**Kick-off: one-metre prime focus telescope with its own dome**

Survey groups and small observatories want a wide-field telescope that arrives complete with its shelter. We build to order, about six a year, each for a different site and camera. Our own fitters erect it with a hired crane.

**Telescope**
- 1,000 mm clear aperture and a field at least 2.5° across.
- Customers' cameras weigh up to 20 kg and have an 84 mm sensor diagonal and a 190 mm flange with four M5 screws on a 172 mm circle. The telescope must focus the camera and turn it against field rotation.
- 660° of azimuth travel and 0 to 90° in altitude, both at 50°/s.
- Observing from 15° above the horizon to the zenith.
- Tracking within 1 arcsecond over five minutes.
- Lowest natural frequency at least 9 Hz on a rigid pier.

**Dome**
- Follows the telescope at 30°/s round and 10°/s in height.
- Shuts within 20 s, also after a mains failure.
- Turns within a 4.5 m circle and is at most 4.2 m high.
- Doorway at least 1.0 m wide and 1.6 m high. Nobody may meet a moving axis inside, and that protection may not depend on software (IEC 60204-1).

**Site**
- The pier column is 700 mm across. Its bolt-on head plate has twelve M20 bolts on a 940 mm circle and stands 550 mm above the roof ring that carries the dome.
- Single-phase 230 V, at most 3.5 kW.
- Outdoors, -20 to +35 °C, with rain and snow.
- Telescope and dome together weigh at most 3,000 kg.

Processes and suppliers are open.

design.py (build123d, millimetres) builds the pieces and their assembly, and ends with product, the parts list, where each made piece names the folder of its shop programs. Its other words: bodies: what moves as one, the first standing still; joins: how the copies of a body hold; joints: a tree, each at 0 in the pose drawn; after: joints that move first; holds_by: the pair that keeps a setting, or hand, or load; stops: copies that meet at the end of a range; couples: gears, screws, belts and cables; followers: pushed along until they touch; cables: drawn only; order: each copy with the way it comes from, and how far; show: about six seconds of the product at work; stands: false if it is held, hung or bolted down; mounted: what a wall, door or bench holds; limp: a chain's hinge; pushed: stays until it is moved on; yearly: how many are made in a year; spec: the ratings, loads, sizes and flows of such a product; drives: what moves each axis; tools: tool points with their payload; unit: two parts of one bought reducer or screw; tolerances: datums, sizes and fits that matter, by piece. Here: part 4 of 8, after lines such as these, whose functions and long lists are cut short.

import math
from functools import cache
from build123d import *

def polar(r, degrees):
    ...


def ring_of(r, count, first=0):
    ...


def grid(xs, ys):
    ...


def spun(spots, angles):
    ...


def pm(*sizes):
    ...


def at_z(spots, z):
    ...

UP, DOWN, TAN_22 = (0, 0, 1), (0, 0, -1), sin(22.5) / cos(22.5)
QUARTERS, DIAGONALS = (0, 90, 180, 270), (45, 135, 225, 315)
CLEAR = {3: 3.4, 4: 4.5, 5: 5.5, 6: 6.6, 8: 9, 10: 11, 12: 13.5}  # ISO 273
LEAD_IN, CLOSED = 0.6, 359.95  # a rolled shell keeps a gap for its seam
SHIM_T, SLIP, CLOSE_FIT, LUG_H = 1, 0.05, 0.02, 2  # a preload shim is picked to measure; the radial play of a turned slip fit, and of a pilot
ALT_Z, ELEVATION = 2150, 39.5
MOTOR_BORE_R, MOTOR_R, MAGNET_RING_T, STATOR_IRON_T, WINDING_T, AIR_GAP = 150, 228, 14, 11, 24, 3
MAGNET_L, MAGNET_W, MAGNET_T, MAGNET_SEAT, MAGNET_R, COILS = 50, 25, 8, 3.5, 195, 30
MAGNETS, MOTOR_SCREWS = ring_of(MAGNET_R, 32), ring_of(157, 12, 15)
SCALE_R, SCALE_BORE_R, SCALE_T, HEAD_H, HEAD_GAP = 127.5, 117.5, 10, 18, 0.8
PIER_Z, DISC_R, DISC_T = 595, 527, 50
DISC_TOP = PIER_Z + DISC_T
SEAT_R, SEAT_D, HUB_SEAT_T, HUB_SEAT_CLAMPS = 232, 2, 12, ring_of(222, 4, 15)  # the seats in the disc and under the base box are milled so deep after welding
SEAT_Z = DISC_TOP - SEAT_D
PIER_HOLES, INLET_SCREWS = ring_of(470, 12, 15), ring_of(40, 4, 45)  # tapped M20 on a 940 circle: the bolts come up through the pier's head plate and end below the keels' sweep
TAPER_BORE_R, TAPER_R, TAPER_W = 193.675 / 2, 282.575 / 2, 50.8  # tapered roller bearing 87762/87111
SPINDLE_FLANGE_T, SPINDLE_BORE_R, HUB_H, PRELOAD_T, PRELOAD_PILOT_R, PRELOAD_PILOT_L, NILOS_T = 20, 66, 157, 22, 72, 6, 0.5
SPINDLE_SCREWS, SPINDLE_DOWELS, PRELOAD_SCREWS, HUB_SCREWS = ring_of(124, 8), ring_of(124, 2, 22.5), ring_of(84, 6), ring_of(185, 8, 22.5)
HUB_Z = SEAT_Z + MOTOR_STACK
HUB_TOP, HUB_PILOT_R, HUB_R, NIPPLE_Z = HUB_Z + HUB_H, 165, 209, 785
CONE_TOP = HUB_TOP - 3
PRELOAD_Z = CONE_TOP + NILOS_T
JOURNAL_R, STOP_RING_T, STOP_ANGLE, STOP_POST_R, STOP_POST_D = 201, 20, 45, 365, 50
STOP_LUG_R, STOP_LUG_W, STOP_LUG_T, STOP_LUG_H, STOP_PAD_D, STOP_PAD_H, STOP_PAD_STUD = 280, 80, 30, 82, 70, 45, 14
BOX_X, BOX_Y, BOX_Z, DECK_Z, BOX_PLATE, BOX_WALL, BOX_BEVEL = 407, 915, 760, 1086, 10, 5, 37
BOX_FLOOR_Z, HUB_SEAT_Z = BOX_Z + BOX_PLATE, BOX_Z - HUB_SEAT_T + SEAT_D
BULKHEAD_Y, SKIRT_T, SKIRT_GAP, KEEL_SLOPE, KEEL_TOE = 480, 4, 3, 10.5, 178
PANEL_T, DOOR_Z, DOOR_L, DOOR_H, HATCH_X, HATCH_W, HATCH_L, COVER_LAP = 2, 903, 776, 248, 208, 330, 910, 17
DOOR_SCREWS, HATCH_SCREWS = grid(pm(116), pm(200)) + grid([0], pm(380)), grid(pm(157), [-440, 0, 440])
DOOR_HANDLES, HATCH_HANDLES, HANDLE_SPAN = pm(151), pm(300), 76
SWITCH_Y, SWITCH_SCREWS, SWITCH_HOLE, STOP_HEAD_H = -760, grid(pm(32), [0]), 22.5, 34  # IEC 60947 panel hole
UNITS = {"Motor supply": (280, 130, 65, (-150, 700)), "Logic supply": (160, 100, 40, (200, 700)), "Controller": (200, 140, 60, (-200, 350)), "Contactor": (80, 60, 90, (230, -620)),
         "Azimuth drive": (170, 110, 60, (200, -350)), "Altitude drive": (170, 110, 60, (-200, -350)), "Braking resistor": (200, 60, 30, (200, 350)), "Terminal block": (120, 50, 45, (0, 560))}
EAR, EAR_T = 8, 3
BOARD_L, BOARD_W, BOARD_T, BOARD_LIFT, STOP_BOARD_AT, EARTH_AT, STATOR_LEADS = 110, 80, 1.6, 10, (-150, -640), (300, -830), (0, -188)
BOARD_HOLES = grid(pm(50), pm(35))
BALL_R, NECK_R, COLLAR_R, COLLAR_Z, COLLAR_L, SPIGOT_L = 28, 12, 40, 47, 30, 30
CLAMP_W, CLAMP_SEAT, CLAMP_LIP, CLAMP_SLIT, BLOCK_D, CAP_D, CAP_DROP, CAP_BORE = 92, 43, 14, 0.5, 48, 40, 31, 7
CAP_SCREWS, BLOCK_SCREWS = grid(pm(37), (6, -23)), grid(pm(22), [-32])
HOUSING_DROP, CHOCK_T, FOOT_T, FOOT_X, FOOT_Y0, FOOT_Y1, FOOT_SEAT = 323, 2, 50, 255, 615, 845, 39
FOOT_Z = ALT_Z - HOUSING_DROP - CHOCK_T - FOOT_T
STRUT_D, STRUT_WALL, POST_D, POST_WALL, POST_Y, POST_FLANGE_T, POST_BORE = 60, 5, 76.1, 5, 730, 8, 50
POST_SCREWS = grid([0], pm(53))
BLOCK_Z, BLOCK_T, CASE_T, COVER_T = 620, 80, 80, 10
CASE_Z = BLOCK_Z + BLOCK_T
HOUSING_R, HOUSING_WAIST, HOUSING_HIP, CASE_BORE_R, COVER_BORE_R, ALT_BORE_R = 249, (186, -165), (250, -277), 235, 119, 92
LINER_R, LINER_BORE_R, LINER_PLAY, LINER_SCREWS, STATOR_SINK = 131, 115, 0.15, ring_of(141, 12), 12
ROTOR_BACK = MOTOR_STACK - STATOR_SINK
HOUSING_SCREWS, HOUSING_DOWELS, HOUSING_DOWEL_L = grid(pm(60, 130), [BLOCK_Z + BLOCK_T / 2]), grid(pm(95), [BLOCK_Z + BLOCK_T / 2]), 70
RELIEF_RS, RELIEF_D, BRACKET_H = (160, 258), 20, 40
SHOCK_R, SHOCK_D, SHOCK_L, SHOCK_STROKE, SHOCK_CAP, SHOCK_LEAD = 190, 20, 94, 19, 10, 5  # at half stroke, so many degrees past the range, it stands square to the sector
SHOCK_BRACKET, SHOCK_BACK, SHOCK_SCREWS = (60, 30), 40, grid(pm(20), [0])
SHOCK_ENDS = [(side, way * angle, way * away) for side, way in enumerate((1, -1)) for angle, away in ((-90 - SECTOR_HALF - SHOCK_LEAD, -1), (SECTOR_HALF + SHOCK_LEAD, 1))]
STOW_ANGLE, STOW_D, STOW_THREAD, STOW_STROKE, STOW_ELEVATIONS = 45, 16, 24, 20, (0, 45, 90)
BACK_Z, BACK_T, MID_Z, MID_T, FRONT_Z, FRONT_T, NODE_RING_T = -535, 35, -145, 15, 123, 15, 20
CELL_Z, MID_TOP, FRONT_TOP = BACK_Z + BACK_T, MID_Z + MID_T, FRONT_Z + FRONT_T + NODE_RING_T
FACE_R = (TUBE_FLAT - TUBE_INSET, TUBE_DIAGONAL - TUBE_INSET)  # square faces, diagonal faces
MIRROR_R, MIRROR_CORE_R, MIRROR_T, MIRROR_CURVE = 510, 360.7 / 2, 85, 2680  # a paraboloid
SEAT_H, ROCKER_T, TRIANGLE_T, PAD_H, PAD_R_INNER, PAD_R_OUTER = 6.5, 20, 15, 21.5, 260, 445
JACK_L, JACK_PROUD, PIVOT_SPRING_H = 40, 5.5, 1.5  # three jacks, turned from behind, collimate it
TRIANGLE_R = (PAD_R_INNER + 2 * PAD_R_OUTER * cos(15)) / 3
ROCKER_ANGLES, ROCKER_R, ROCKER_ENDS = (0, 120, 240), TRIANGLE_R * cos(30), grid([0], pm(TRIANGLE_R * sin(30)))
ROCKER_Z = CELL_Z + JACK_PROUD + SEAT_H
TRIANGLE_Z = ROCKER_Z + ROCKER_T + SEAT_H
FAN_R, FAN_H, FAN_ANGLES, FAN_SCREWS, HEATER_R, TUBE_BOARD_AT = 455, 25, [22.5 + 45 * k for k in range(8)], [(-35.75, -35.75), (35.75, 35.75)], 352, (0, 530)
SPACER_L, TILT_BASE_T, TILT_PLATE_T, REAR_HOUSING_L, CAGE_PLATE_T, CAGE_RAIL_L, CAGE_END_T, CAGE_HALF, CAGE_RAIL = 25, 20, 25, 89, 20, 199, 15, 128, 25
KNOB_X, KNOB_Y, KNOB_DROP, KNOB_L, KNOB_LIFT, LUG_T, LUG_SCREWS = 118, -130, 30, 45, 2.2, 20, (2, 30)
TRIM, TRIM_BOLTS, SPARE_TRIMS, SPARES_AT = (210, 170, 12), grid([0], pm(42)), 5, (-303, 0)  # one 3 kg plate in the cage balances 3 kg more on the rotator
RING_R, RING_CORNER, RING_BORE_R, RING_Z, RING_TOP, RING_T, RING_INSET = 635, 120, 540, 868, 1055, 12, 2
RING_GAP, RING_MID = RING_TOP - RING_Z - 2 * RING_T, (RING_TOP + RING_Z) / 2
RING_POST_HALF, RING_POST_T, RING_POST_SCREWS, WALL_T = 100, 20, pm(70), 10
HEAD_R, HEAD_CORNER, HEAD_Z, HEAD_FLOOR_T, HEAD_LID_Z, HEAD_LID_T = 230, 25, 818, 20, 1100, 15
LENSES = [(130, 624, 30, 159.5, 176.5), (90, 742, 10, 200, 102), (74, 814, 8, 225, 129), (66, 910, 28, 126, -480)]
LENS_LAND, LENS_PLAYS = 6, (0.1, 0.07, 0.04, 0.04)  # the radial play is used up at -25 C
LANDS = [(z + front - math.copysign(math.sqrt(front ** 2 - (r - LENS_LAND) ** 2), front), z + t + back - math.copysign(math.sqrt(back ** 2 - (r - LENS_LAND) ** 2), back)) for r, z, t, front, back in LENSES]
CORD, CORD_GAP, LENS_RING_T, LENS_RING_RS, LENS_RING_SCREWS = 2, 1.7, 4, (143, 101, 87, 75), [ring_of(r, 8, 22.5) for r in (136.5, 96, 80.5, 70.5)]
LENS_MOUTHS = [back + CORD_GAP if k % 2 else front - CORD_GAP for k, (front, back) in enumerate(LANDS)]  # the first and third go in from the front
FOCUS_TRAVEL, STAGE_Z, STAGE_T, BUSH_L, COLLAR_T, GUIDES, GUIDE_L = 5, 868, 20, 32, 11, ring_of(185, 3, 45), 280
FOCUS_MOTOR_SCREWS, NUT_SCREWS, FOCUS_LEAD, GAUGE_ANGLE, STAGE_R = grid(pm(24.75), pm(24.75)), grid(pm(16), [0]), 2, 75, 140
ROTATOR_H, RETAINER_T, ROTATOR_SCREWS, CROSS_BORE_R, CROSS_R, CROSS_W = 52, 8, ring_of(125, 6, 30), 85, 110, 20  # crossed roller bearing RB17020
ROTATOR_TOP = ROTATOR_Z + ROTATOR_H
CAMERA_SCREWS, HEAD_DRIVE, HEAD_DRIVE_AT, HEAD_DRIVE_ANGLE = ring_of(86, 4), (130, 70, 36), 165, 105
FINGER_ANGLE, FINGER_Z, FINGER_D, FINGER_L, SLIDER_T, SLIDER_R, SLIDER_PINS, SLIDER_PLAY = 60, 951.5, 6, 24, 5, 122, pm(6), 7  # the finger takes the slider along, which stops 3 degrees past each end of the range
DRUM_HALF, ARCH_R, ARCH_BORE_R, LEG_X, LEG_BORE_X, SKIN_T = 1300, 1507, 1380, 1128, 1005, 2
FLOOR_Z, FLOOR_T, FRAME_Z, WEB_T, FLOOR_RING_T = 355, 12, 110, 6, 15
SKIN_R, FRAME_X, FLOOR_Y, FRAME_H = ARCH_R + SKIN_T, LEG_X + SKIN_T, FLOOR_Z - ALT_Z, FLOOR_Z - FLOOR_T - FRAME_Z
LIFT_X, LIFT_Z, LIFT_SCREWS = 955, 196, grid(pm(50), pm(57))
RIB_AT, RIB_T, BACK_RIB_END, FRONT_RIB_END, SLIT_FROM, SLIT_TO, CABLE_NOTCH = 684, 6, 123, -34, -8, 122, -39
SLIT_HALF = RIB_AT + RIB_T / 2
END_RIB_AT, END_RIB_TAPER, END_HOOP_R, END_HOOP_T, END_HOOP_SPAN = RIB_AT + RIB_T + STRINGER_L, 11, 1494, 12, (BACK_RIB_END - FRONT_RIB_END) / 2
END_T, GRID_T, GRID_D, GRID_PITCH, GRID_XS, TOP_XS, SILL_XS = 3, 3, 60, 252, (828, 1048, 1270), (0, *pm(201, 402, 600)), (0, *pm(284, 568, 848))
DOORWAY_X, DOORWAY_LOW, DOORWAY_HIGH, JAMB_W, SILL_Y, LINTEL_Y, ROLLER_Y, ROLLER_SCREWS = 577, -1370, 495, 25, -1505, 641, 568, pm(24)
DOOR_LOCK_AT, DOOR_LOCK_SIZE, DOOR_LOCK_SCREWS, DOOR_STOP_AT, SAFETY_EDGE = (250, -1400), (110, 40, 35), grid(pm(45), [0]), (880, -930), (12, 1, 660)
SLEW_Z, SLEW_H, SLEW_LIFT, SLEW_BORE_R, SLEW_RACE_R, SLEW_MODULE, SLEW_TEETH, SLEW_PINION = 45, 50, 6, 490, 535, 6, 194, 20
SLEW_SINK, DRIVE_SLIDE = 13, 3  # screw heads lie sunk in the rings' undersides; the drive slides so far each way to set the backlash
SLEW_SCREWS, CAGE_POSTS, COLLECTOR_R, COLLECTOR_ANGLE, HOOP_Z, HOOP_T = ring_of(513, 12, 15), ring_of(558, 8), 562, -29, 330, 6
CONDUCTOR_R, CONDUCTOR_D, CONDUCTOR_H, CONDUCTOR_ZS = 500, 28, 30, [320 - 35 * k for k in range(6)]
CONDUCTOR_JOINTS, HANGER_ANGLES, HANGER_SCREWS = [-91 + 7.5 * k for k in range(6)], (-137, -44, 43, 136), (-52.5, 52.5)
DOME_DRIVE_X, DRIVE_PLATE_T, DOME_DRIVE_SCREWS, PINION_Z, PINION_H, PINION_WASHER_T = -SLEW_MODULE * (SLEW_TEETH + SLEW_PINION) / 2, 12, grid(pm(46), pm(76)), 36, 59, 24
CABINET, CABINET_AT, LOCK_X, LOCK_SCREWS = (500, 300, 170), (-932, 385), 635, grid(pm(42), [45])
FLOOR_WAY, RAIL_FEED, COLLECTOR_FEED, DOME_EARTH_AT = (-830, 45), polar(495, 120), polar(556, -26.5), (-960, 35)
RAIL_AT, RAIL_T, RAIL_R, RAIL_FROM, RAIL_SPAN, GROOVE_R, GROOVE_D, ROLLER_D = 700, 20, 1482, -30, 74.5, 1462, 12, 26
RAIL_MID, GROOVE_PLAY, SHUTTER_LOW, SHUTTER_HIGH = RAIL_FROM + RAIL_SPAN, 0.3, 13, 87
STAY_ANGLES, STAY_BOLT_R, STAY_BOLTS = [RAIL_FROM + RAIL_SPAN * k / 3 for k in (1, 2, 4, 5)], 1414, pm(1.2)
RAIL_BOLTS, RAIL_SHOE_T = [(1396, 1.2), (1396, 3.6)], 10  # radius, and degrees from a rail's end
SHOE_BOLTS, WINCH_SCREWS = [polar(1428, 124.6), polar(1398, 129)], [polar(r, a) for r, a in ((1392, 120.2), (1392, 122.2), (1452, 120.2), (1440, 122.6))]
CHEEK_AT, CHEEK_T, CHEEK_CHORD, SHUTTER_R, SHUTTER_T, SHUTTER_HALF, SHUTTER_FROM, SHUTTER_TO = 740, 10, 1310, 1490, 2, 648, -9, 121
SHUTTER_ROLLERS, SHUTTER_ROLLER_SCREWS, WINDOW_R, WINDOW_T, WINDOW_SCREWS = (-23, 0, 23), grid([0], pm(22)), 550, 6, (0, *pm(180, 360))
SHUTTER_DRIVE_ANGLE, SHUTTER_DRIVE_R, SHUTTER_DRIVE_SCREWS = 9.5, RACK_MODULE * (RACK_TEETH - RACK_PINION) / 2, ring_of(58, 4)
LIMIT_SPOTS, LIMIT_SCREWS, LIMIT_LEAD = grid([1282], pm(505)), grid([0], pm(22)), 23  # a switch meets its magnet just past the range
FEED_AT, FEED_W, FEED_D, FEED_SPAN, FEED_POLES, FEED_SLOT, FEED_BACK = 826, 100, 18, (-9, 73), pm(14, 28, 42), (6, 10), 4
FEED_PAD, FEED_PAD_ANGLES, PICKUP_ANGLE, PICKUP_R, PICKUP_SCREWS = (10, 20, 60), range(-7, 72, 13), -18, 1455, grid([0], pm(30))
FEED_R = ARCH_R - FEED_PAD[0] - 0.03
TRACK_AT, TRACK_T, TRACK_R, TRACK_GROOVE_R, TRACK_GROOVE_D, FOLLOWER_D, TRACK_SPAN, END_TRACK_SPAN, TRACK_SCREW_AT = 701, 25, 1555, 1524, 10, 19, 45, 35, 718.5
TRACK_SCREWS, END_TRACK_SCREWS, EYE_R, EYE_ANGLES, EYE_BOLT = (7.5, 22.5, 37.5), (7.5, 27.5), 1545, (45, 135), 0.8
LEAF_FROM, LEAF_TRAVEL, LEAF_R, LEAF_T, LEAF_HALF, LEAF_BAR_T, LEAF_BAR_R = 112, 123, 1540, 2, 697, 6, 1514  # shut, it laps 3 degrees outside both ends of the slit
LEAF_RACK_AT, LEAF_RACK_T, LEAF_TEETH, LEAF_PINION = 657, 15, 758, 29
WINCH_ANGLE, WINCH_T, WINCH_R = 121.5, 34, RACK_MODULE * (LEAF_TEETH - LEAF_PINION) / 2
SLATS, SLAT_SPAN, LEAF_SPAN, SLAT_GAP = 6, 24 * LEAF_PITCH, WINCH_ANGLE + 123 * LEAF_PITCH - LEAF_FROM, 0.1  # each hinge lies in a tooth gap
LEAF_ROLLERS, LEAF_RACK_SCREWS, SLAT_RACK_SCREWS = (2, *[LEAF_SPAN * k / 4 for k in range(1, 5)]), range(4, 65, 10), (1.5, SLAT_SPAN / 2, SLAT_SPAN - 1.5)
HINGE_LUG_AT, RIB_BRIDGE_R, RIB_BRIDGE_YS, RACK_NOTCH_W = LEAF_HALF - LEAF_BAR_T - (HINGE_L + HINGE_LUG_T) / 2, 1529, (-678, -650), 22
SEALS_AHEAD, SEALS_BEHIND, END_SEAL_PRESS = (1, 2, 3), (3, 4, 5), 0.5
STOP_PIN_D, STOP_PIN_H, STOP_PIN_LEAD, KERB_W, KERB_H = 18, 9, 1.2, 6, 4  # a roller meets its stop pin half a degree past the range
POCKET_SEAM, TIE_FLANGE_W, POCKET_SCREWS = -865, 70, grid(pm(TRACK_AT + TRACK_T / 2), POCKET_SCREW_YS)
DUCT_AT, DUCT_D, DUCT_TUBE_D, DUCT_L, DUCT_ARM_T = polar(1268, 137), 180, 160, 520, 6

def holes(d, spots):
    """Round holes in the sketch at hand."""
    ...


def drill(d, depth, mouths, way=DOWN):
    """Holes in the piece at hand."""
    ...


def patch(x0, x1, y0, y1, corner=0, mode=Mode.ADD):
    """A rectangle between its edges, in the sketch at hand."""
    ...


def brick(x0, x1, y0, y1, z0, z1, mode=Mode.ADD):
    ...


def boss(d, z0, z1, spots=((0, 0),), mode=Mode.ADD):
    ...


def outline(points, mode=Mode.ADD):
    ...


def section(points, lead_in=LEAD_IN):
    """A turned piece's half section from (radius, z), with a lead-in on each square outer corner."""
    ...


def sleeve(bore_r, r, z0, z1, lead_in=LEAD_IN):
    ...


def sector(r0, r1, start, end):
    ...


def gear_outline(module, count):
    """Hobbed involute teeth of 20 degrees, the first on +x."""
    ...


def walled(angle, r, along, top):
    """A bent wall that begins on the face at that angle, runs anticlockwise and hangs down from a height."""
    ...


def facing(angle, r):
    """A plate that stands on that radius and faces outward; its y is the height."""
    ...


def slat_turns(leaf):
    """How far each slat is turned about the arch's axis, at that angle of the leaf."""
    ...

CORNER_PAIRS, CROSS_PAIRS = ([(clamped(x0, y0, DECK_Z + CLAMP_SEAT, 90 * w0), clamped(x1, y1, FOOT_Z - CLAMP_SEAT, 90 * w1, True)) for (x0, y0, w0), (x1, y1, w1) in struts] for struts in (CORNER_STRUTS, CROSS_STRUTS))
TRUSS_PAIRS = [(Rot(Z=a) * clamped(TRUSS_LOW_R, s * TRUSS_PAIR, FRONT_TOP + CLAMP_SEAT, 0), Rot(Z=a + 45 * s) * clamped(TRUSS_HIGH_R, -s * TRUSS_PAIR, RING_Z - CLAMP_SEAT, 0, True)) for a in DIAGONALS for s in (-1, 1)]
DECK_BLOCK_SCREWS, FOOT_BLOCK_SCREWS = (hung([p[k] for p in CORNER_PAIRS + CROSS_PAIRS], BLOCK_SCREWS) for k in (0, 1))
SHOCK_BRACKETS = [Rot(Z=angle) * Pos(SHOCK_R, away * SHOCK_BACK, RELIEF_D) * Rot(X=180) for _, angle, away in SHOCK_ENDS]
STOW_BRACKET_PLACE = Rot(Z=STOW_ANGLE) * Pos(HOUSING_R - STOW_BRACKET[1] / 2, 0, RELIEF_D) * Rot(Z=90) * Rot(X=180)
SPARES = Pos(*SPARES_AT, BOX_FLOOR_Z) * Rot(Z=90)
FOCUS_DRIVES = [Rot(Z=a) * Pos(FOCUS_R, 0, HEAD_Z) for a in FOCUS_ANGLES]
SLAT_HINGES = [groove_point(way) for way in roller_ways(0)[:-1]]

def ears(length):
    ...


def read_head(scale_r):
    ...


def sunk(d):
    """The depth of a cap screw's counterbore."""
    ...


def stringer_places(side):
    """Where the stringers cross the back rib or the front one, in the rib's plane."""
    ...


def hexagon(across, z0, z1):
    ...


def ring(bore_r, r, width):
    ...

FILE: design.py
def housing_chock():
    """Epoxy on which a housing is bedded while it hangs true on the trunnions; the dowels' holes are reamed once it has set"""
    with BuildPart() as bed:
        with BuildSketch():
            patch(-170, 170, BLOCK_Z, CASE_Z)
            holes(CLEAR[12], HOUSING_SCREWS)
            holes(10.2, HOUSING_DOWELS)
        extrude(amount=CHOCK_T)
    return bed.part


def inlet():
    with BuildPart() as socket:
        boss(96, 0, 4)
        boss(56, -40, 30)
        boss(44, -40, -15, mode=Mode.SUBTRACT)
        drill(CLEAR[4], 4, at_z(INLET_SCREWS, 4))
    return socket.part


def unit(length, width, height, *_):
    """A cased unit with two ears and a terminal strip."""
    with BuildPart() as case:
        brick(-length / 2, length / 2, -width / 2, width / 2, 0, height - 8)
        brick(-length / 2 - 2 * EAR, length / 2 + 2 * EAR, -width / 4, width / 4, 0, EAR_T)
        brick(-length / 3, length / 3, -8, 8, 0, height)
        drill(CLEAR[5], EAR_T, at_z(ears(length), EAR_T))
    return case.part


def handle():
    with BuildPart() as bow:
        with BuildSketch(Plane.XZ) as side:
            patch(-HANDLE_SPAN / 2 - 4, HANDLE_SPAN / 2 + 4, 0, 28)
            patch(-HANDLE_SPAN / 2 + 4, HANDLE_SPAN / 2 - 4, 0, 20, mode=Mode.SUBTRACT)
            fillet(side.vertices().group_by(Axis.Y)[-1], 12)
            fillet(side.vertices().group_by(Axis.Y)[2], 4)
        extrude(amount=4, both=True)
        drill(4, 10, at_z(grid(pm(HANDLE_SPAN / 2), [0]), 0), UP)
    return bow.part


def switch_body(height):
    with BuildPart() as body:
        brick(-40, 40, -height / 2, height / 2, 0, 9)
        boss(22, -55, 0)
        drill(CLEAR[5], 9, at_z(SWITCH_SCREWS, 9))
    return body.part


def stop_head():
    with BuildPart() as head:
        revolve(section([(0, 9), (15, 9), (15, 22), (19, 22), (19, STOP_HEAD_H), (0, STOP_HEAD_H)], 2))
    return head.part


def isolator_knob():
    with BuildPart() as knob:
        boss(40, 9, 22)
        brick(-7, 7, -38, 16, 22, 35)
    return knob.part


def lifting_lug():
    with BuildPart() as lug:
        with BuildSketch(Plane.XZ):
            outline([(-34, 0), (34, 0), (17, 48), (-17, 48)])
            with Locations((0, 41)):
                Circle(19)
            holes(16, [(0, 41)])
        extrude(amount=10, both=True)
        boss(12, -20, 0)
    return lug.part


def panel_socket():
    with BuildPart() as socket:
        boss(20, -25, 0)
        boss(26, 0, 4)
        boss(14, -8, 4, mode=Mode.SUBTRACT)
    return socket.part


def ball_seat():
    return ring(5.5, 10.5, SEAT_H)


def mirror_jack():
    with BuildPart() as jack:
        boss(16, -JACK_L, 0)
        drill(10, 22, [(0, 0, 0)])
        with BuildSketch(Plane.XY.offset(-JACK_L)):
            RegularPolygon(4, 6, major_radius=False)
        extrude(amount=10, mode=Mode.SUBTRACT)
    return jack.part


def shock_absorber():
    """Its z counts from the body's nose toward the cap."""
    with BuildPart() as shock:
        boss(SHOCK_D, -SHOCK_L, 0)
        boss(6, 0, SHOCK_STROKE)
        boss(16, SHOCK_STROKE, SHOCK_STROKE + SHOCK_CAP)
    return shock.part


def earth_lug():
    with BuildPart() as lug:
        boss(10, 0, LUG_H)
        brick(-3, 3, 0, 18, 0, LUG_H)
        boss(5.3, 0, LUG_H, mode=Mode.SUBTRACT)
    return lug.part


def cable_bush(d, length):
    r = d / 2 + 0.1
    with BuildPart() as bush:
        revolve(section([(r - 3, -length), (r, -length), (r, 0), (r + 2, 0), (r + 2, 2), (r - 3, 2)]))
    return bush.part


def mirror_glass():
    clear_r = MIRROR_R - 10
    height = lambda a, b: MIRROR_T - (clear_r ** 2 - a * b) / (2 * MIRROR_CURVE)  # where the parabola's tangents at two radii cross
    core = (MIRROR_CORE_R, height(MIRROR_CORE_R, MIRROR_CORE_R))
    with BuildPart() as glass:
        with BuildSketch(Plane.XZ):
            with BuildLine():
                Polyline(core, (MIRROR_CORE_R, 0), (MIRROR_R, 0), (MIRROR_R, MIRROR_T), (clear_r, MIRROR_T))
                Bezier((clear_r, MIRROR_T), ((clear_r + MIRROR_CORE_R) / 2, height(clear_r, MIRROR_CORE_R)), core)
            make_face()
        revolve()
    return glass.part


def lens(k):
    (r, vertex, thick, *_), (front, back) = LENSES[k], LANDS[k]
    land = r - LENS_LAND
    with BuildPart() as glass:
        with BuildSketch(Plane.XZ):
            with BuildLine():
                Polyline((land, front), (r - LEAD_IN, front), (r, front + LEAD_IN), (r, back - LEAD_IN), (r - LEAD_IN, back), (land, back))
                TangentArc((0, vertex), (land, front), tangent=(1, 0))
                TangentArc((0, vertex + thick), (land, back), tangent=(1, 0))
                Line((0, vertex), (0, vertex + thick))
            make_face()
        revolve()
    return glass.part

def lens_cord(k):
    return Torus(LENSES[k][0] - CORD / 2, CORD / 2)


def fan():
    with BuildPart() as frame:
        with BuildSketch():
            RectangleRounded(80, 80, 4)
            holes(76, [(0, 0)])
            holes(CLEAR[4], FAN_SCREWS)
            Circle(16)
            with PolarLocations(19.5, 7):
                Rectangle(39, 3)
        extrude(amount=FAN_H)
    return frame.part


def slab(length, width, height):
    with BuildPart() as block:
        brick(-length / 2, length / 2, -width / 2, width / 2, 0, height)
    return block.part


def feed_through(length):
    with BuildPart() as feed:
        boss(16, -CAGE_END_T - length / 2, length)
        hexagon(24, 0, 14)
    return feed.part


def push_knob():
    with BuildPart() as knob:
        revolve(section([(0, KNOB_LIFT - KNOB_L), (4, KNOB_LIFT - KNOB_L), (4, KNOB_LIFT), (22.5, KNOB_LIFT), (22.5, 16), (9, 16), (9, 12), (0, 12)], 1))
    return knob.part


def guide_rod():
    with BuildPart() as rod:
        revolve(sleeve(0, 6, 0, GUIDE_L, 1))
        drill(6, 15, [(0, 0, 0)], UP)
    return rod.part


def shaft_collar():
    with BuildPart() as collar:
        revolve(sleeve(6, 14, 0, COLLAR_T))
        brick(0, 15, -0.8, 0.8, 0, COLLAR_T, Mode.SUBTRACT)
        drill(4, 12, [(10, 0, COLLAR_T / 2)], (0, -1, 0))
        drill(CLEAR[4], 12, [(10, 0, COLLAR_T / 2)], (0, 1, 0))
        drill(7.5, 12, [(10, 4, COLLAR_T / 2)], (0, 1, 0))
    return collar.part


def shoulder_screw():
    with BuildPart() as bolt:
        revolve(section([(0, -7), (2.5, -7), (2.5, 0), (3, 0), (3, 6), (5, 6), (5, 10.5), (0, 10.5)], 0.2))
        with BuildSketch(Plane.XY.offset(10.5)):
            RegularPolygon(1.5, 6, major_radius=False)
        extrude(amount=-2.5, mode=Mode.SUBTRACT)
    return bolt.part


def focus_motor():
    with BuildPart() as motor:
        brick(-30, 30, -30, 30, -8, 0)
        boss(56, -125, 0)
        boss(50, 0, 3)
        drill(12.06, 30, [(0, 0, 3)])
        drill(CLEAR[5], 8, at_z(FOCUS_MOTOR_SCREWS, 0))
    return motor.part


def focus_screw():
    with BuildPart() as shaft:
        boss(12, -26.9, 85)
    return shaft.part


def focus_nut():
    with BuildPart() as ball_nut:
        boss(42, -8, 0)
        boss(22, -28, 0)
        boss(12.06, -28, 0, mode=Mode.SUBTRACT)
        drill(4, 8, at_z(NUT_SCREWS, 0))
    return ball_nut.part


def camera():
    with BuildPart() as body:
        boss(190, 0, 6)
        with BuildSketch():
            RectangleRounded(140, 140, 20)
        extrude(amount=115)
        boss(100, 0, 14, mode=Mode.SUBTRACT)
        boss(90, 111, 115, mode=Mode.SUBTRACT)
        drill(CLEAR[5], 6, at_z(CAMERA_SCREWS, 6))
    return body.part


def slewing_outer():
    with BuildPart() as wheel:
        with BuildSketch():
            outline(gear_outline(SLEW_MODULE, SLEW_TEETH))
            holes(2 * SLEW_RACE_R + 0.1, [(0, 0)])
            holes(CLEAR[12], CAGE_POSTS + ring_of(558, 8, 12) + [polar(COLLECTOR_R, COLLECTOR_ANGLE), COLLECTOR_FEED])
        extrude(amount=SLEW_H)
        drill(20, SLEW_SINK, at_z(CAGE_POSTS + [polar(COLLECTOR_R, COLLECTOR_ANGLE)], 0), UP)
    return wheel.part


def slewing_inner():
    with BuildPart() as race:
        revolve(sleeve(SLEW_BORE_R, SLEW_RACE_R, 0, SLEW_H))
        drill(CLEAR[12], SLEW_H, at_z(SLEW_SCREWS, SLEW_H))
        drill(20, SLEW_SINK, at_z(SLEW_SCREWS, 0), UP)
    return race.part


def dome_gearmotor():
    with BuildPart() as case:
        brick(-64, 64, -90, 90, 0, 15)
        boss(90, -10, 0)
        boss(128, 0, 155)
        brick(-55, 55, -55, 55, 155, 262)
        with BuildSketch(Plane.XZ):
            patch(-51, 51, 240, 463, 18)
        extrude(amount=51, both=True)
        brick(-94, -51, -14, 14, 378, 410)
        boss(24, 358, 378, [(-80, 0)])
        drill(40.06, 60, [(0, 0, -10)], UP)
        drill(CLEAR[10], 15, at_z(DOME_DRIVE_SCREWS, 15))
    return case.part


def dome_shaft():
    tip = PINION_Z - FRAME_Z
    with BuildPart() as shaft:
        boss(39.98, tip + 1, 49.9)
        boss(50, tip + PINION_H, -10.1)
        brick(0, 23, -5.98, 5.98, tip + 4, tip + PINION_H - 4)
        drill(12, 30, [(0, 0, tip + 1)], UP)
    return shaft.part


def keyed_shaft(start, end):
    """A gearmotor's output, which carries a pinion from start to end."""
    with BuildPart() as shaft:
        boss(19.97, -29.9, end)
        brick(0, 12.5, -2.98, 2.98, start + 1, end - 1)
    return shaft.part


def servo_can(x, y, z0, z1):
    boss(86, z0, z1, [(x, y)])
    for v in pm(16):
        brick(x - 72, x - 40, y + v - 11, y + v + 11, (z0 + z1) / 2 - 12, (z0 + z1) / 2 + 12)


def shutter_gearmotor():
    with BuildPart() as case:
        with BuildSketch():
            RectangleRounded(102, 102, 8, rotation=45)
            holes(CLEAR[6], SHUTTER_DRIVE_SCREWS)
        extrude(amount=-10)
        servo_can(0, 0, -190, 0)
        drill(20.1, 30, [(0, 0, 0)])
    return case.part


def leaf_gearmotor():
    with BuildPart() as case:
        with BuildSketch():
            patch(-100, 35, -45, 45, 10)
            patch(-255, -86, -114, 16, 6)
        extrude(amount=-WINCH_T)
        brick(-231, -127, -101, 3, 0, 12)
        boss(86, 0, 170, [(-179, -49)])
        for x in (-195, -163):
            brick(x - 11, x + 11, -10, 30, 120, 144)
        drill(20.1, 30, [(0, 0, 0)])
        drill(CLEAR[6], WINCH_T, at_z(winch_holes(), 0))
    return case.part


def winch_holes():
    return [(x - WINCH_R, y) for x, y in spun(WINCH_SCREWS, [-WINCH_ANGLE])]


def guide_roller():
    reach = CHEEK_AT + CHEEK_T - RAIL_AT - RAIL_T + GROOVE_D - 1
    with BuildPart() as roller:
        with BuildSketch():
            SlotOverall(58, 34, rotation=90)
            holes(CLEAR[5], SHUTTER_ROLLER_SCREWS)
        extrude(amount=6)
        boss(28, -CHEEK_T, 0)
        boss(16, -reach, 0)
        boss(ROLLER_D, -reach, 11 - reach)
    return roller.part


def cam_follower():
    with BuildPart() as roller:
        boss(7.98, -10, 0)
        boss(8, -20, -10)
        boss(13, 0, 1)
        boss(FOLLOWER_D, 1, 12)
    return roller.part


def stop_pin():
    with BuildPart() as pin:
        revolve(section([(0, -7), (3, -7), (3, 0), (STOP_PIN_D / 2, 0), (STOP_PIN_D / 2, STOP_PIN_H), (0, STOP_PIN_H)]))
        with BuildSketch(Plane.XY.offset(STOP_PIN_H)):
            RegularPolygon(2, 6, major_radius=False)
        extrude(amount=-4, mode=Mode.SUBTRACT)
    return pin.part


def slat_seal():
    r, (x, y) = LEAF_R + LEAF_T, polar(15, SLAT_SPAN - 90)
    with BuildPart() as seal:
        with BuildSketch():
            add(sector(r, r + 2, SLAT_GAP, 0.6))
            outline([(r + 0.3, 0.5), (r + 0.3, 3), (r + 1.9, 3), (r + 1.9, 0.5), (r + 1.9 + x, y), (r + 0.3 + x, y)])
        extrude(amount=LEAF_HALF, both=True)
    return seal.part


def end_seal():
    """Stuck under the curtain's first and last rib. Shut, its lip presses on the shell beyond the slit"""
    with BuildPart() as seal:
        brick(LEAF_BAR_R - 1.5, LEAF_BAR_R, -WEB_T / 2, WEB_T / 2, RIB_BRIDGE_YS[1], SLIT_HALF - 1)
        brick(SKIN_R - END_SEAL_PRESS, LEAF_BAR_R, -0.75, 0.75, RIB_BRIDGE_YS[1], SLIT_HALF - 1)
    return seal.part


def slit_kerb():
    with BuildPart() as kerb:
        extrude(sector(SKIN_R, SKIN_R + KERB_H, SLIT_FROM, SLIT_TO), KERB_W)
    return kerb.part


def limit_switch():
    with BuildPart() as switch:
        brick(-14, 14, -34, 34, 0, 16)
        brick(-44, -14, -5, 5, 4, 12)
        boss(30, 3, 13, [(-44, 0)])
        drill(CLEAR[5], 16, at_z(LIMIT_SCREWS, 16))
    return switch.part


def conductor(arc):
    with BuildPart() as rail:
        with BuildSketch(Plane.XZ):
            patch(CONDUCTOR_R, CONDUCTOR_R + CONDUCTOR_D, -CONDUCTOR_H / 2, CONDUCTOR_H / 2)
            patch(CONDUCTOR_R + CONDUCTOR_D - 14, CONDUCTOR_R + CONDUCTOR_D, -5, 5, mode=Mode.SUBTRACT)
        revolve(revolution_arc=arc)
    return rail.part


def conductor_joint():
    with BuildPart() as clip:
        with BuildSketch(Plane.XZ.rotated((0, 0, -2.2))):
            patch(CONDUCTOR_R + 4, CONDUCTOR_R + CONDUCTOR_D + 3, -CONDUCTOR_H / 2 - 2, CONDUCTOR_H / 2 + 2)
            patch(CONDUCTOR_R, CONDUCTOR_R + CONDUCTOR_D, -CONDUCTOR_H / 2, CONDUCTOR_H / 2, mode=Mode.SUBTRACT)
            patch(CONDUCTOR_R, CONDUCTOR_R + 40, -5, 5, mode=Mode.SUBTRACT)
        revolve(revolution_arc=4.4)
        with BuildSketch(Plane.XZ.rotated((0, 0, -0.08))):
            patch(CONDUCTOR_R + 4, CONDUCTOR_R + 14, -CONDUCTOR_H / 2, CONDUCTOR_H / 2)
        revolve(revolution_arc=0.16)
    return clip.part


def hanger():
    heights = [z - sum(CONDUCTOR_ZS) / 6 for z in CONDUCTOR_ZS]
    with BuildPart() as comb:
        with BuildSketch(Plane.XZ.rotated((0, 0, -1.5))):
            patch(SLEW_BORE_R, CONDUCTOR_R + 22, heights[-1] - 19, heights[0] + 19)
            for z in heights:
                patch(CONDUCTOR_R, CONDUCTOR_R + 30, z - CONDUCTOR_H / 2, z + CONDUCTOR_H / 2, mode=Mode.SUBTRACT)
        revolve(revolution_arc=3)
        drill(5, 9, [(SLEW_BORE_R - 0.1, 0, z) for z in HANGER_SCREWS], (1, 0, 0))
    return comb.part


def collector():
    with BuildPart() as shoe:
        brick(-22, 0, -14, 14, -9, 9)
        boss(20, -9, 9, mode=Mode.SUBTRACT)
        brick(CONDUCTOR_R + CONDUCTOR_D - 14 - COLLECTOR_R, -20, -10, 10, -4, 4)
    return shoe.part


def feed_rail():
    inner, (wide, deep) = FEED_R - FEED_D, FEED_SLOT
    with BuildPart() as rail:
        with BuildSketch(Plane.XZ.rotated((0, 0, FEED_SPAN[0]))):
            patch(inner, FEED_R, -FEED_W / 2, FEED_W / 2)
            for z in FEED_POLES:
                patch(inner, inner + deep, z - wide / 2, z + wide / 2, mode=Mode.SUBTRACT)
        revolve(revolution_arc=FEED_SPAN[1] - FEED_SPAN[0])
        for a, (d, depth) in grid(FEED_PAD_ANGLES, ((CLEAR[5], FEED_D), (11, FEED_D - FEED_BACK))):
            drill(d, depth + 1, [(*polar(inner - 1, a), 0)], (*polar(1, a), 0))
    return rail.part


def shutter_collector():
    middle, reach = FEED_AT - CHEEK_AT - CHEEK_T, FEED_R - FEED_D + FEED_SLOT[1] - PICKUP_R - 0.04
    with BuildPart() as comb:
        brick(-15, 15, -40, 40, 0, 6)
        brick(-15, 15, -15, 15, 0, middle + FEED_W / 2)
        for z in FEED_POLES:
            brick(0, reach, -10, 10, middle + z - 1.5, middle + z + 1.5)
        drill(CLEAR[5], 6, at_z(PICKUP_SCREWS, 6))
    return comb.part


def lifting_pan():
    with BuildPart() as pan:
        brick(-82, 82, -66, 66, -10, 0)
        drill(6, 10, at_z(LIFT_SCREWS, 0))
    return pan.part


def lifting_ring():
    with BuildPart() as bow:
        with BuildSketch():
            with Locations((0, 40)):
                Circle(74)
                Circle(34, mode=Mode.SUBTRACT)
                with PolarLocations(54, 4, 207, 168):
                    Rectangle(26, 8, mode=Mode.SUBTRACT)
            patch(-75, 75, 40, 120, mode=Mode.SUBTRACT)
        extrude(amount=WEB_T)
    return bow.part


def stow_switch():
    with BuildPart() as switch:
        brick(-55, 55, -30, 58, 0, 5)
        brick(-105, 25, -25, 25, 2, 48)
        brick(-165, -105, -12, 12, 6, 32)
        boss(8, 48, 64, [(-68, 0)])
        drill(22, 10, [(5, -25, 25)], (0, 1, 0))
        drill(CLEAR[6], 5, at_z(LOCK_SCREWS, 5))
    return switch.part


def door_switch():
    """The tongue on the door's bottom bar enters from above."""
    length, width, height = DOOR_LOCK_SIZE
    with BuildPart() as switch:
        brick(-length / 2, length / 2, -width / 2, width / 2, 0, height)
        brick(-14, 14, 0, width / 2, 20, 26, Mode.SUBTRACT)
        drill(CLEAR[5], height, at_z(DOOR_LOCK_SCREWS, height))
    return switch.part


def safety_edge():
    thick, lap, half = SAFETY_EDGE
    with BuildPart() as edge:
        extrude(sector(ARCH_R - thick, ARCH_R, SLIT_FROM - lap, SLIT_FROM + lap), half, both=True)
    return edge.part


def roller_door():
    with BuildPart() as door:
        for z0, z1 in ((35 - DOORWAY_X, -433), (-427, DOORWAY_X - 35)):
            boss(76, z0, z1, [(0, 12)])
        boss(40, -DOORWAY_X, DOORWAY_X)
        for z in (-DOORWAY_X, DOORWAY_X - 15):
            brick(-36, 36, -28, 28, z, z + 15)
        drill(6, 14, at_z(grid(ROLLER_SCREWS, [0]), DOORWAY_X))
        drill(6, 14, at_z(grid(ROLLER_SCREWS, [0]), -DOORWAY_X), UP)
    return door.part


# Where the pieces go

TUBE = Pos(Z=ALT_Z) * Rot(Y=90 - ELEVATION)
ARCH = Pos(Z=ALT_Z) * Rot(X=90)  # x to the right, y up, z toward the open end
HALVES, OVER = [Rot(), Rot(Z=180)], Rot(X=180)
HOUSINGS = [half * ARCH for half in HALVES]  # motor side, idle side
TRUNNIONS = [TUBE * half * Rot(X=90) for half in HALVES]
AZIMUTH_ROTOR, AZIMUTH_STATOR = Pos(Z=SEAT_Z), Pos(Z=HUB_Z) * OVER
ALTITUDE_ROTOR, ALTITUDE_STATOR = TRUNNIONS[0] * Pos(Z=CASE_Z + ROTOR_BACK) * OVER, ARCH * Pos(Z=CASE_Z - STATOR_SINK)
BOX_ENDS = [half * Location(Plane((0, -BOX_Y, BOX_FLOOR_Z), x_dir=UP, z_dir=(0, 1, 0))) for half in HALVES]
DOORS = [end * Pos(DOOR_Z - BOX_FLOOR_Z) * OVER for end in BOX_ENDS]
HATCHES = [Pos(x, 0, DECK_Z) for x in pm(HATCH_X)]
HANDLES = [d * Pos(0, y, PANEL_T) for d in DOORS for y in DOOR_HANDLES] + [h * Pos(0, y, PANEL_T) * Rot(Z=90) for h in HATCHES for y in HATCH_HANDLES]
STOP, ISOLATOR = (Pos(0, SWITCH_Y, DOOR_Z) * facing(a, BOX_X) for a in (180, 0))
STOP_BOARD, TUBE_BOARD = Pos(*STOP_BOARD_AT, BOX_FLOOR_Z), TUBE * Pos(*TUBE_BOARD_AT, CELL_Z)
CORNER_STRUT_PAIRS, CROSS_STRUT_PAIRS = ([(half * low, half * high) for half in HALVES for low, high in pairs] for pairs in (CORNER_PAIRS, CROSS_PAIRS))
STRUT_PAIRS, TRUSS = CORNER_STRUT_PAIRS + CROSS_STRUT_PAIRS, [(TUBE * low, TUBE * high) for low, high in TRUSS_PAIRS]
FORK_CAPS = [c for pair in CORNER_STRUT_PAIRS for c in pair] + [high for _, high in CROSS_STRUT_PAIRS]
POST_FLANGES = [half * Pos(0, POST_Y, z) * way for half in HALVES for z, way in ((DECK_Z, Rot()), (FOOT_Z - CHOCK_T, OVER))]
ROCKERS = [TUBE * Rot(Z=a) * Pos(ROCKER_R, 0, ROCKER_Z) for a in ROCKER_ANGLES]
TRIANGLES = [TUBE * Rot(Z=a + b) * Pos(TRIANGLE_R, 0, TRIANGLE_Z) for a in ROCKER_ANGLES for b in pm(30)]
SQUARE_FACES, DIAGONAL_FACES = ([TUBE * facing(a, r) for a in angles] for r, angles in zip(FACE_R, (QUARTERS, DIAGONALS)))
LUG = TUBE * Pos(KNOB_X, KNOB_Y - LUG_T, BACK_Z) * Rot(X=-90)
RING_POSTS = [TUBE * Pos(Z=RING_MID) * facing(a, RING_R - RING_POST_T) for a in QUARTERS]
HEAD_FACES = [TUBE * Pos(Z=RING_MID) * facing(a, HEAD_R - WALL_T) for a in QUARTERS]
COLLARS = [TUBE * Pos(x, y, z) * Rot(Z=math.degrees(math.atan2(y, x)) - 90) for z in (STAGE_Z - FOCUS_TRAVEL - COLLAR_T, STAGE_Z + BUSH_L + FOCUS_TRAVEL) for x, y in GUIDES]
LENS_RINGS = [TUBE * Pos(Z=z) * (Rot() if k % 2 else OVER) for k, z in enumerate(LENS_MOUTHS)]
GAUGE = TUBE * Rot(Z=GAUGE_ANGLE) * Pos(STAGE_R)
FOCUS_UNITS = [TUBE * at for at in FOCUS_DRIVES]
SLIDER = TUBE * Rot(Z=FINGER_ANGLE + 180) * Pos(Z=ROTATOR_TOP + RETAINER_T)
PLUNGER, STOW_MOUNT = HOUSINGS[1] * Pos(Z=BLOCK_Z) * facing(STOW_ANGLE, HOUSING_R), HOUSINGS[1] * Pos(Z=BLOCK_Z) * STOW_BRACKET_PLACE
SHOCK_MOUNTS = [HOUSINGS[side] * Pos(Z=BLOCK_Z) * at for (side, _, _), at in zip(SHOCK_ENDS, SHOCK_BRACKETS)]
SHOCK_AXES = [HOUSINGS[side] * Rot(Z=angle) * Pos(SHOCK_R, 0, BLOCK_Z) * Rot(X=90 * away) for side, angle, away in SHOCK_ENDS]
DOME_DRIVE = Pos(DOME_DRIVE_X, 0, FRAME_Z)
DOME_PINION = DOME_DRIVE * Rot(Z=180 / SLEW_PINION)
HANGERS = [Rot(Z=a) * Pos(Z=sum(CONDUCTOR_ZS) / 6) for a in HANGER_ANGLES]
LIFTS = [half * Pos(x, WEB_T - DRUM_HALF, LIFT_Z) * Rot(X=90) for half in HALVES for x in pm(LIFT_X)]
FLOOR_HATCHES = [Pos(CABINET_AT[0], y, FLOOR_Z) for y in pm(CABINET_AT[1])]
WALL_Y = DRUM_HALF - END_T
DOOR_ROLLER = Location(Plane((0, WALL_Y - GRID_D / 2, ALT_Z + ROLLER_Y), x_dir=UP, z_dir=(1, 0, 0)))
CHEEK = ARCH * Rot(Z=ELEVATION)
SHUTTER_DRIVE = ARCH * Pos(Z=CHEEK_AT + CHEEK_T) * Rot(Z=SHUTTER_DRIVE_ANGLE) * Pos(SHUTTER_DRIVE_R) * OVER
WINCH = ARCH * Pos(Z=-RAIL_AT) * Rot(Z=WINCH_ANGLE) * Pos(WINCH_R)
WINDOW, LIMITS = TUBE * Pos(Z=CHEEK_CHORD - WINDOW_T), [CHEEK * Pos(x, y, CHEEK_AT + CHEEK_T) for x, y in LIMIT_SPOTS]
LOWER_END = Rot(Z=2 * RAIL_MID) * OVER  # turns what lies at the rails' upper end over onto the lower
FEED_PADS = [ARCH * Rot(Z=a) * Pos(FEED_R + FEED_PAD[0] / 2, 0, FEED_AT) for a in FEED_PAD_ANGLES]
PICKUP = CHEEK * Rot(Z=PICKUP_ANGLE) * Pos(PICKUP_R, 0, CHEEK_AT + CHEEK_T)
DOOR_LOCK, DOOR_STOP = ARCH * Pos(*DOOR_LOCK_AT, WEB_T - WALL_Y), ARCH * Pos(*DOOR_STOP_AT, -DRUM_HALF) * OVER
DUCTS = [ARCH * Pos(Z=-RAIL_AT - DUCT_ARM_T), ARCH * Pos(Z=-RAIL_AT) * LOWER_END]


def on(frames, spots, z=0, way=DOWN):
    """Places at the spots of each frame; a screw that stands there points that way."""
    return [frame * Pos(x, y, z) * (OVER if way == UP else Rot()) for frame in (frames if isinstance(frames, list) else [frames]) for x, y in spots]


def stacked(frames, *heights):
    return [at for z in heights for at in on(frames, [(0, 0)], z)]


def aimed(start, end):
    return Location(Plane(start.position, z_dir=end.position - start.position))


def ball_ends(pairs):
    return [aimed(*ends) for pair in pairs for ends in (pair, pair[::-1])]


def tubes(pairs):
    return [aimed(*pair) * Pos(Z=COLLAR_Z + COLLAR_L) for pair in pairs]


def cap_screws(caps):
    return [cap * Pos(x, CAP_D - CAP_BORE, z) * Rot(X=-90) for cap in caps for x, z in CAP_SCREWS]


def collar_screws(collars):
    return [at * Pos(10, 4, COLLAR_T / 2) * Rot(X=-90) for at in collars]


def both_sides(width, t, place=Rot(), frame=ARCH):
    """A flat piece of the dome, near and far, that begins at that width."""
    return [frame * Pos(Z=z) * place for z in (width, -width - t)]


def outward(width, spots, frame=ARCH):
    """Places near and far at that width, their z away from the dome's middle."""
    return on(frame, spots, width) + on(frame, spots, -width, UP)


def wrapped(r, angle, y=0, frame=ARCH):
    """A rolled sheet that begins at that angle with its outside on that radius."""
    return frame * Rot(Z=angle) * Location(Plane((r, 0, -y), x_dir=(0, 1, 0), z_dir=(-1, 0, 0)))


def arcs(width, t, starts, arc, grooved_outside):
    """Arcs that have a groove in one face, near and then far."""
    upright, turned = ([ARCH * Pos(Z=z) * Rot(Z=a + k * arc) * (OVER if k else Rot()) for a in starts] for k, z in enumerate((width, -width) if grooved_outside else (-width - t, width + t)))
    return upright + turned if grooved_outside else turned + upright


def shelves(heights, sides=(0, 1)):
    return [Pos(0, WALL_Y, ALT_Z + h + (0.5 - side) * GRID_T) * (Rot(Z=180) if side else OVER) for h in heights for side in sides]


def uprights(xs):
    return [Location(Plane((x - GRID_T / 2, WALL_Y, ALT_Z), x_dir=UP, z_dir=(1, 0, 0))) for x in xs]


def stringers(side):
    return [ARCH * Pos(Z=z) * at * Rot(X=-90) * Pos(Z=-GRID_T / 2) for z in (END_RIB_AT, -RIB_AT - RIB_T) for at in stringer_places(side)]


def across(frame, *angles):
    """Flat bars that stand on edge across a shutter."""
    return [frame * Rot(Z=a) * Rot(X=90) * Pos(Z=-WEB_T / 2) for a in angles]


def rack_screws(frame, angles):
    return [wrapped(LEAF_R + LEAF_T, a, LEAF_RACK_AT + LEAF_RACK_T / 2, frame) * OVER for a in angles]


GUIDE_ROLLERS = [at * Rot(Z=way * (ELEVATION + a)) for way, z in ((1, 0), (-1, 1)) for a in SHUTTER_ROLLERS for at in [outward(CHEEK_AT + CHEEK_T, [polar(GROOVE_R, ELEVATION + a)])[z]]]
STAYS = [at for a in STAY_ANGLES for at in both_sides(RAIL_AT - RAIL_SHOE_T, RAIL_SHOE_T, Rot(Z=a))]
BACK_STRINGERS = stringers(-1)
LIMIT_MAGNETS = [ARCH * Pos(Z=RAIL_AT + 8) * Rot(Z=a) * Pos(ARCH_BORE_R - 0.04) * Rot(Y=-90) for a in (SHUTTER_LOW - LIMIT_LEAD, SHUTTER_HIGH + LIMIT_LEAD)]
EARTH_LUGS = on(Rot(), [EARTH_AT], BOX_FLOOR_Z) + on(Rot(), [DOME_EARTH_AT], FLOOR_Z)
EYES = [at for a in EYE_ANGLES for at in both_sides(TRACK_AT + TRACK_T, WEB_T, Rot(Z=a))]
TRACK_WASHERS = [wrapped(ARCH_R - 0.03, a, y) for y in pm(TRACK_SCREW_AT) for a in [k + a for k in range(0, 180, TRACK_SPAN) for a in TRACK_SCREWS] + [-a for a in END_TRACK_SCREWS]]
POCKET_WASHERS = on(Pos(Z=ALT_Z) * facing(0, -LEG_X), POCKET_SCREWS)
LEAF = ARCH * Rot(Z=LEAF_FROM)
SLAT_FRAMES = [ARCH * Pos(at) * Rot(Z=turn) * Pos(-TRACK_GROOVE_R) for at, turn in zip(SLAT_HINGES, slat_turns(0))]
LEAF_STUDS = outward(LEAF_HALF, [polar(TRACK_GROOVE_R, a) for a in LEAF_ROLLERS], LEAF)
SLAT_STUDS = [at for slat in SLAT_FRAMES for at in outward(LEAF_HALF, [polar(TRACK_GROOVE_R, SLAT_SPAN)], slat)]

PLACES = {
    "ground": {
        "Base disc": stacked(Rot(), PIER_Z),
        "Stop post": on(Rot(), [polar(STOP_POST_R, STOP_ANGLE)], DISC_TOP),
        "Mains inlet": stacked(Rot(), SEAT_Z),
        "Inlet screw": on(Rot(), INLET_SCREWS, SEAT_Z + 4),
        "Spindle": stacked(Rot(), SEAT_Z),
        "Spindle dowel": on(Rot(), SPINDLE_DOWELS, SEAT_Z - 12),
        "Spindle screw": on(Rot(), SPINDLE_SCREWS, SEAT_Z + SPINDLE_FLANGE_T),
        "Azimuth magnet ring": [AZIMUTH_ROTOR],
        "Azimuth ring screw": on(AZIMUTH_ROTOR, MOTOR_SCREWS, MAGNET_RING_T),
        "Azimuth magnet": [AZIMUTH_ROTOR * Pos(Z=MAGNET_RING_T) * at for at in PolarLocations(MAGNET_R, len(MAGNETS))],
        "Azimuth magnet screw": on(AZIMUTH_ROTOR, MAGNETS, MAGNET_RING_T + MAGNET_SEAT),
        "Azimuth bearing cone": stacked(Rot(), HUB_Z, CONE_TOP - TAPER_W),
        "Nilos ring": [AZIMUTH_STATOR, Pos(Z=CONE_TOP)],
        "Preload shim": stacked(Rot(), PRELOAD_Z - SHIM_T),
        "Preload ring": stacked(Rot(), PRELOAD_Z),
        "Preload screw": on(Rot(), PRELOAD_SCREWS, PRELOAD_Z + PRELOAD_T),
        "Azimuth encoder ring": stacked(Rot(), HUB_TOP + HEAD_H - SCALE_T),
        "Slewing ring outer": stacked(Rot(), SLEW_Z),
        "Cage post": on(Rot(), CAGE_POSTS, SLEW_Z + SLEW_H),
        "Collector post": on(Rot(), [polar(COLLECTOR_R, COLLECTOR_ANGLE)], SLEW_Z + SLEW_H),
        "Cage post screw": on(Rot(), CAGE_POSTS + [polar(COLLECTOR_R, COLLECTOR_ANGLE)], SLEW_Z + SLEW_SINK, UP),
        "Cage hoop": stacked(Rot(), HOOP_Z),
        "Hoop screw": on(Rot(), CAGE_POSTS + [polar(COLLECTOR_R, COLLECTOR_ANGLE)], HOOP_Z + HOOP_T),
        "Collector": stacked(Rot(Z=COLLECTOR_ANGLE) * Pos(COLLECTOR_R), *CONDUCTOR_ZS),
    },
    "fork": {
        "Azimuth bearing cup": stacked(Rot(), HUB_Z, CONE_TOP - TAPER_W),
        "Azimuth hub": stacked(Rot(), HUB_Z),
        "Grease nipple": [Pos(Z=NIPPLE_Z) * facing(STOP_ANGLE, HUB_PILOT_R)],
        "Stator iron": [AZIMUTH_STATOR, ALTITUDE_STATOR],
        "Stator screw": on([AZIMUTH_STATOR, ALTITUDE_STATOR], MOTOR_SCREWS, STATOR_IRON_T),
        "Motor winding": stacked([AZIMUTH_STATOR, ALTITUDE_STATOR], STATOR_IRON_T),
        "Read head": on(Pos(Z=HUB_TOP), [(SCALE_R + HEAD_GAP, 0)]),

        "Read head screw": on(Pos(Z=HUB_TOP), read_head(SCALE_R), HEAD_H),
        "Box floor": stacked(Rot(), BOX_Z),
        "Hub seat": stacked(Rot(), BOX_Z - HUB_SEAT_T),
        "Skirt": [walled(0, BOX_X, 0, BOX_Z)],
        "Keel": [half * Pos(0, -BOX_Y, BOX_Z) * Rot(X=-KEEL_SLOPE) * Pos(Z=-BOX_WALL) for half in HALVES],
        "Stop lug": [Rot(Z=STOP_ANGLE) * Pos(STOP_LUG_R, 0, BOX_Z - STOP_LUG_H)],
        "Azimuth buffer": [Rot(Z=STOP_ANGLE) * Pos(STOP_LUG_R, way * STOP_LUG_T / 2, HUB_Z + STOP_RING_T / 2) * Rot(X=-90 * way) for way in (-1, 1)],
        "Bulkhead": [half * Pos(0, BULKHEAD_Y, BOX_FLOOR_Z) * Rot(X=90) for half in HALVES],
        "Cross web": [Pos(Z=BOX_FLOOR_Z) * facing(a, HUB_R) for a in (90, 270)],
        "Hub web": [Pos(Z=BOX_FLOOR_Z) * facing(a, HUB_R) for a in (0, 180)],
        "Box side": [Pos(Z=BOX_FLOOR_Z) * facing(0, x) for x in (-BOX_X, BOX_X - BOX_WALL)],
        "Box end": BOX_ENDS,
        "Box deck": stacked(Rot(), DECK_Z - BOX_PLATE),
        "Hub screw": on(Rot(), HUB_SCREWS, BOX_FLOOR_Z),
        "Motor supply": on(Rot(), [UNITS["Motor supply"][3]], BOX_FLOOR_Z),
        "Logic supply": on(Rot(), [UNITS["Logic supply"][3]], BOX_FLOOR_Z),
        "Controller": on(Rot(), [UNITS["Controller"][3]], BOX_FLOOR_Z),
        "Contactor": on(Rot(), [UNITS["Contactor"][3]], BOX_FLOOR_Z),
        "Servo drive": on(Rot(), [UNITS[k][3] for k in ("Azimuth drive", "Altitude drive")], BOX_FLOOR_Z),
        "Braking resistor": on(Rot(), [UNITS["Braking resistor"][3]], BOX_FLOOR_Z),
        "Terminal block": on(Rot(), [UNITS["Terminal block"][3]], BOX_FLOOR_Z),
        "Earth lug": EARTH_LUGS[:1],
        "Earth screw": stacked(EARTH_LUGS[0], LUG_H),
        "Unit screw": [at for length, _, _, spot in UNITS.values() for at in on(Pos(spot), ears(length), BOX_FLOOR_Z + EAR_T)],
        "Stop board standoff": on(STOP_BOARD, BOARD_HOLES),
        "Stop board": stacked(STOP_BOARD, BOARD_LIFT),
        "Stop board screw": on(STOP_BOARD, BOARD_HOLES, BOARD_LIFT + BOARD_T),
        "Trim weight": stacked(SPARES, *[k * TRIM[2] for k in range(SPARE_TRIMS)]),
        "Spare screw": on(SPARES, TRIM_BOLTS, SPARE_TRIMS * TRIM[2]),
        "Stop button body": [STOP],
        "Stop button head": [STOP],
        "Isolator body": [ISOLATOR],
        "Isolator knob": [ISOLATOR],
        "Switch screw": on([STOP, ISOLATOR], SWITCH_SCREWS, 9),
        "Access panel": DOORS,
        "Hatch": HATCHES,
        "Handle": HANDLES,
        "Handle screw": on(HANDLES, grid(pm(HANDLE_SPAN / 2), [0]), -PANEL_T, UP),
        "Cover screw": on(DOORS, DOOR_SCREWS, PANEL_T) + on(HATCHES, HATCH_SCREWS, PANEL_T),
        "Deck block": [low for low, _ in STRUT_PAIRS],
        "Deck block screw": on(HALVES, DECK_BLOCK_SCREWS, DECK_Z - BOX_PLATE, UP),
        "Centre post": on(HALVES, [(0, POST_Y)], DECK_Z + POST_FLANGE_T),
        "Post flange": POST_FLANGES,
        "Post screw": on(POST_FLANGES, POST_SCREWS, POST_FLANGE_T),
        "Post chock": on(HALVES, [(0, POST_Y)], FOOT_Z - CHOCK_T),
        "Housing foot": stacked(HALVES, FOOT_Z),
        "Foot block": [high for _, high in CORNER_STRUT_PAIRS],
        "Foot block screw": on([high for _, high in CORNER_STRUT_PAIRS], BLOCK_SCREWS, -CLAMP_SEAT - FOOT_SEAT, UP),
        "Cross block": [high for _, high in CROSS_STRUT_PAIRS],
        "Cross block screw": on([high for _, high in CROSS_STRUT_PAIRS], BLOCK_SCREWS, -CLAMP_SEAT - FOOT_SEAT, UP),
        "Corner strut": tubes(CORNER_STRUT_PAIRS),
        "Cross strut": tubes(CROSS_STRUT_PAIRS),
        "Strut end": ball_ends(STRUT_PAIRS),
        "Fork cap": FORK_CAPS,
        "Fork cap screw": cap_screws(FORK_CAPS),
        "Inner cap": [low for low, _ in CROSS_STRUT_PAIRS],
        "Inner cap screw": cap_screws([low for low, _ in CROSS_STRUT_PAIRS]),
        "Bearing block": stacked(HOUSINGS, BLOCK_Z),
        "Bearing liner": stacked(HOUSINGS, BLOCK_Z),
        "Liner screw": on(HOUSINGS, LINER_SCREWS, CASE_Z),
        "Shock bracket": SHOCK_MOUNTS,
        "Shock screw": on(SHOCK_MOUNTS, SHOCK_SCREWS, BRACKET_H - sunk(8)),
        "Shock absorber": stacked(SHOCK_AXES, -SHOCK_STROKE / 2 - SHOCK_CAP),
        "Shock nut": on(SHOCK_AXES, [(0, 0)], -SHOCK_BACK - SHOCK_BRACKET[1] / 2, UP),
        "Stow bracket": [STOW_MOUNT],
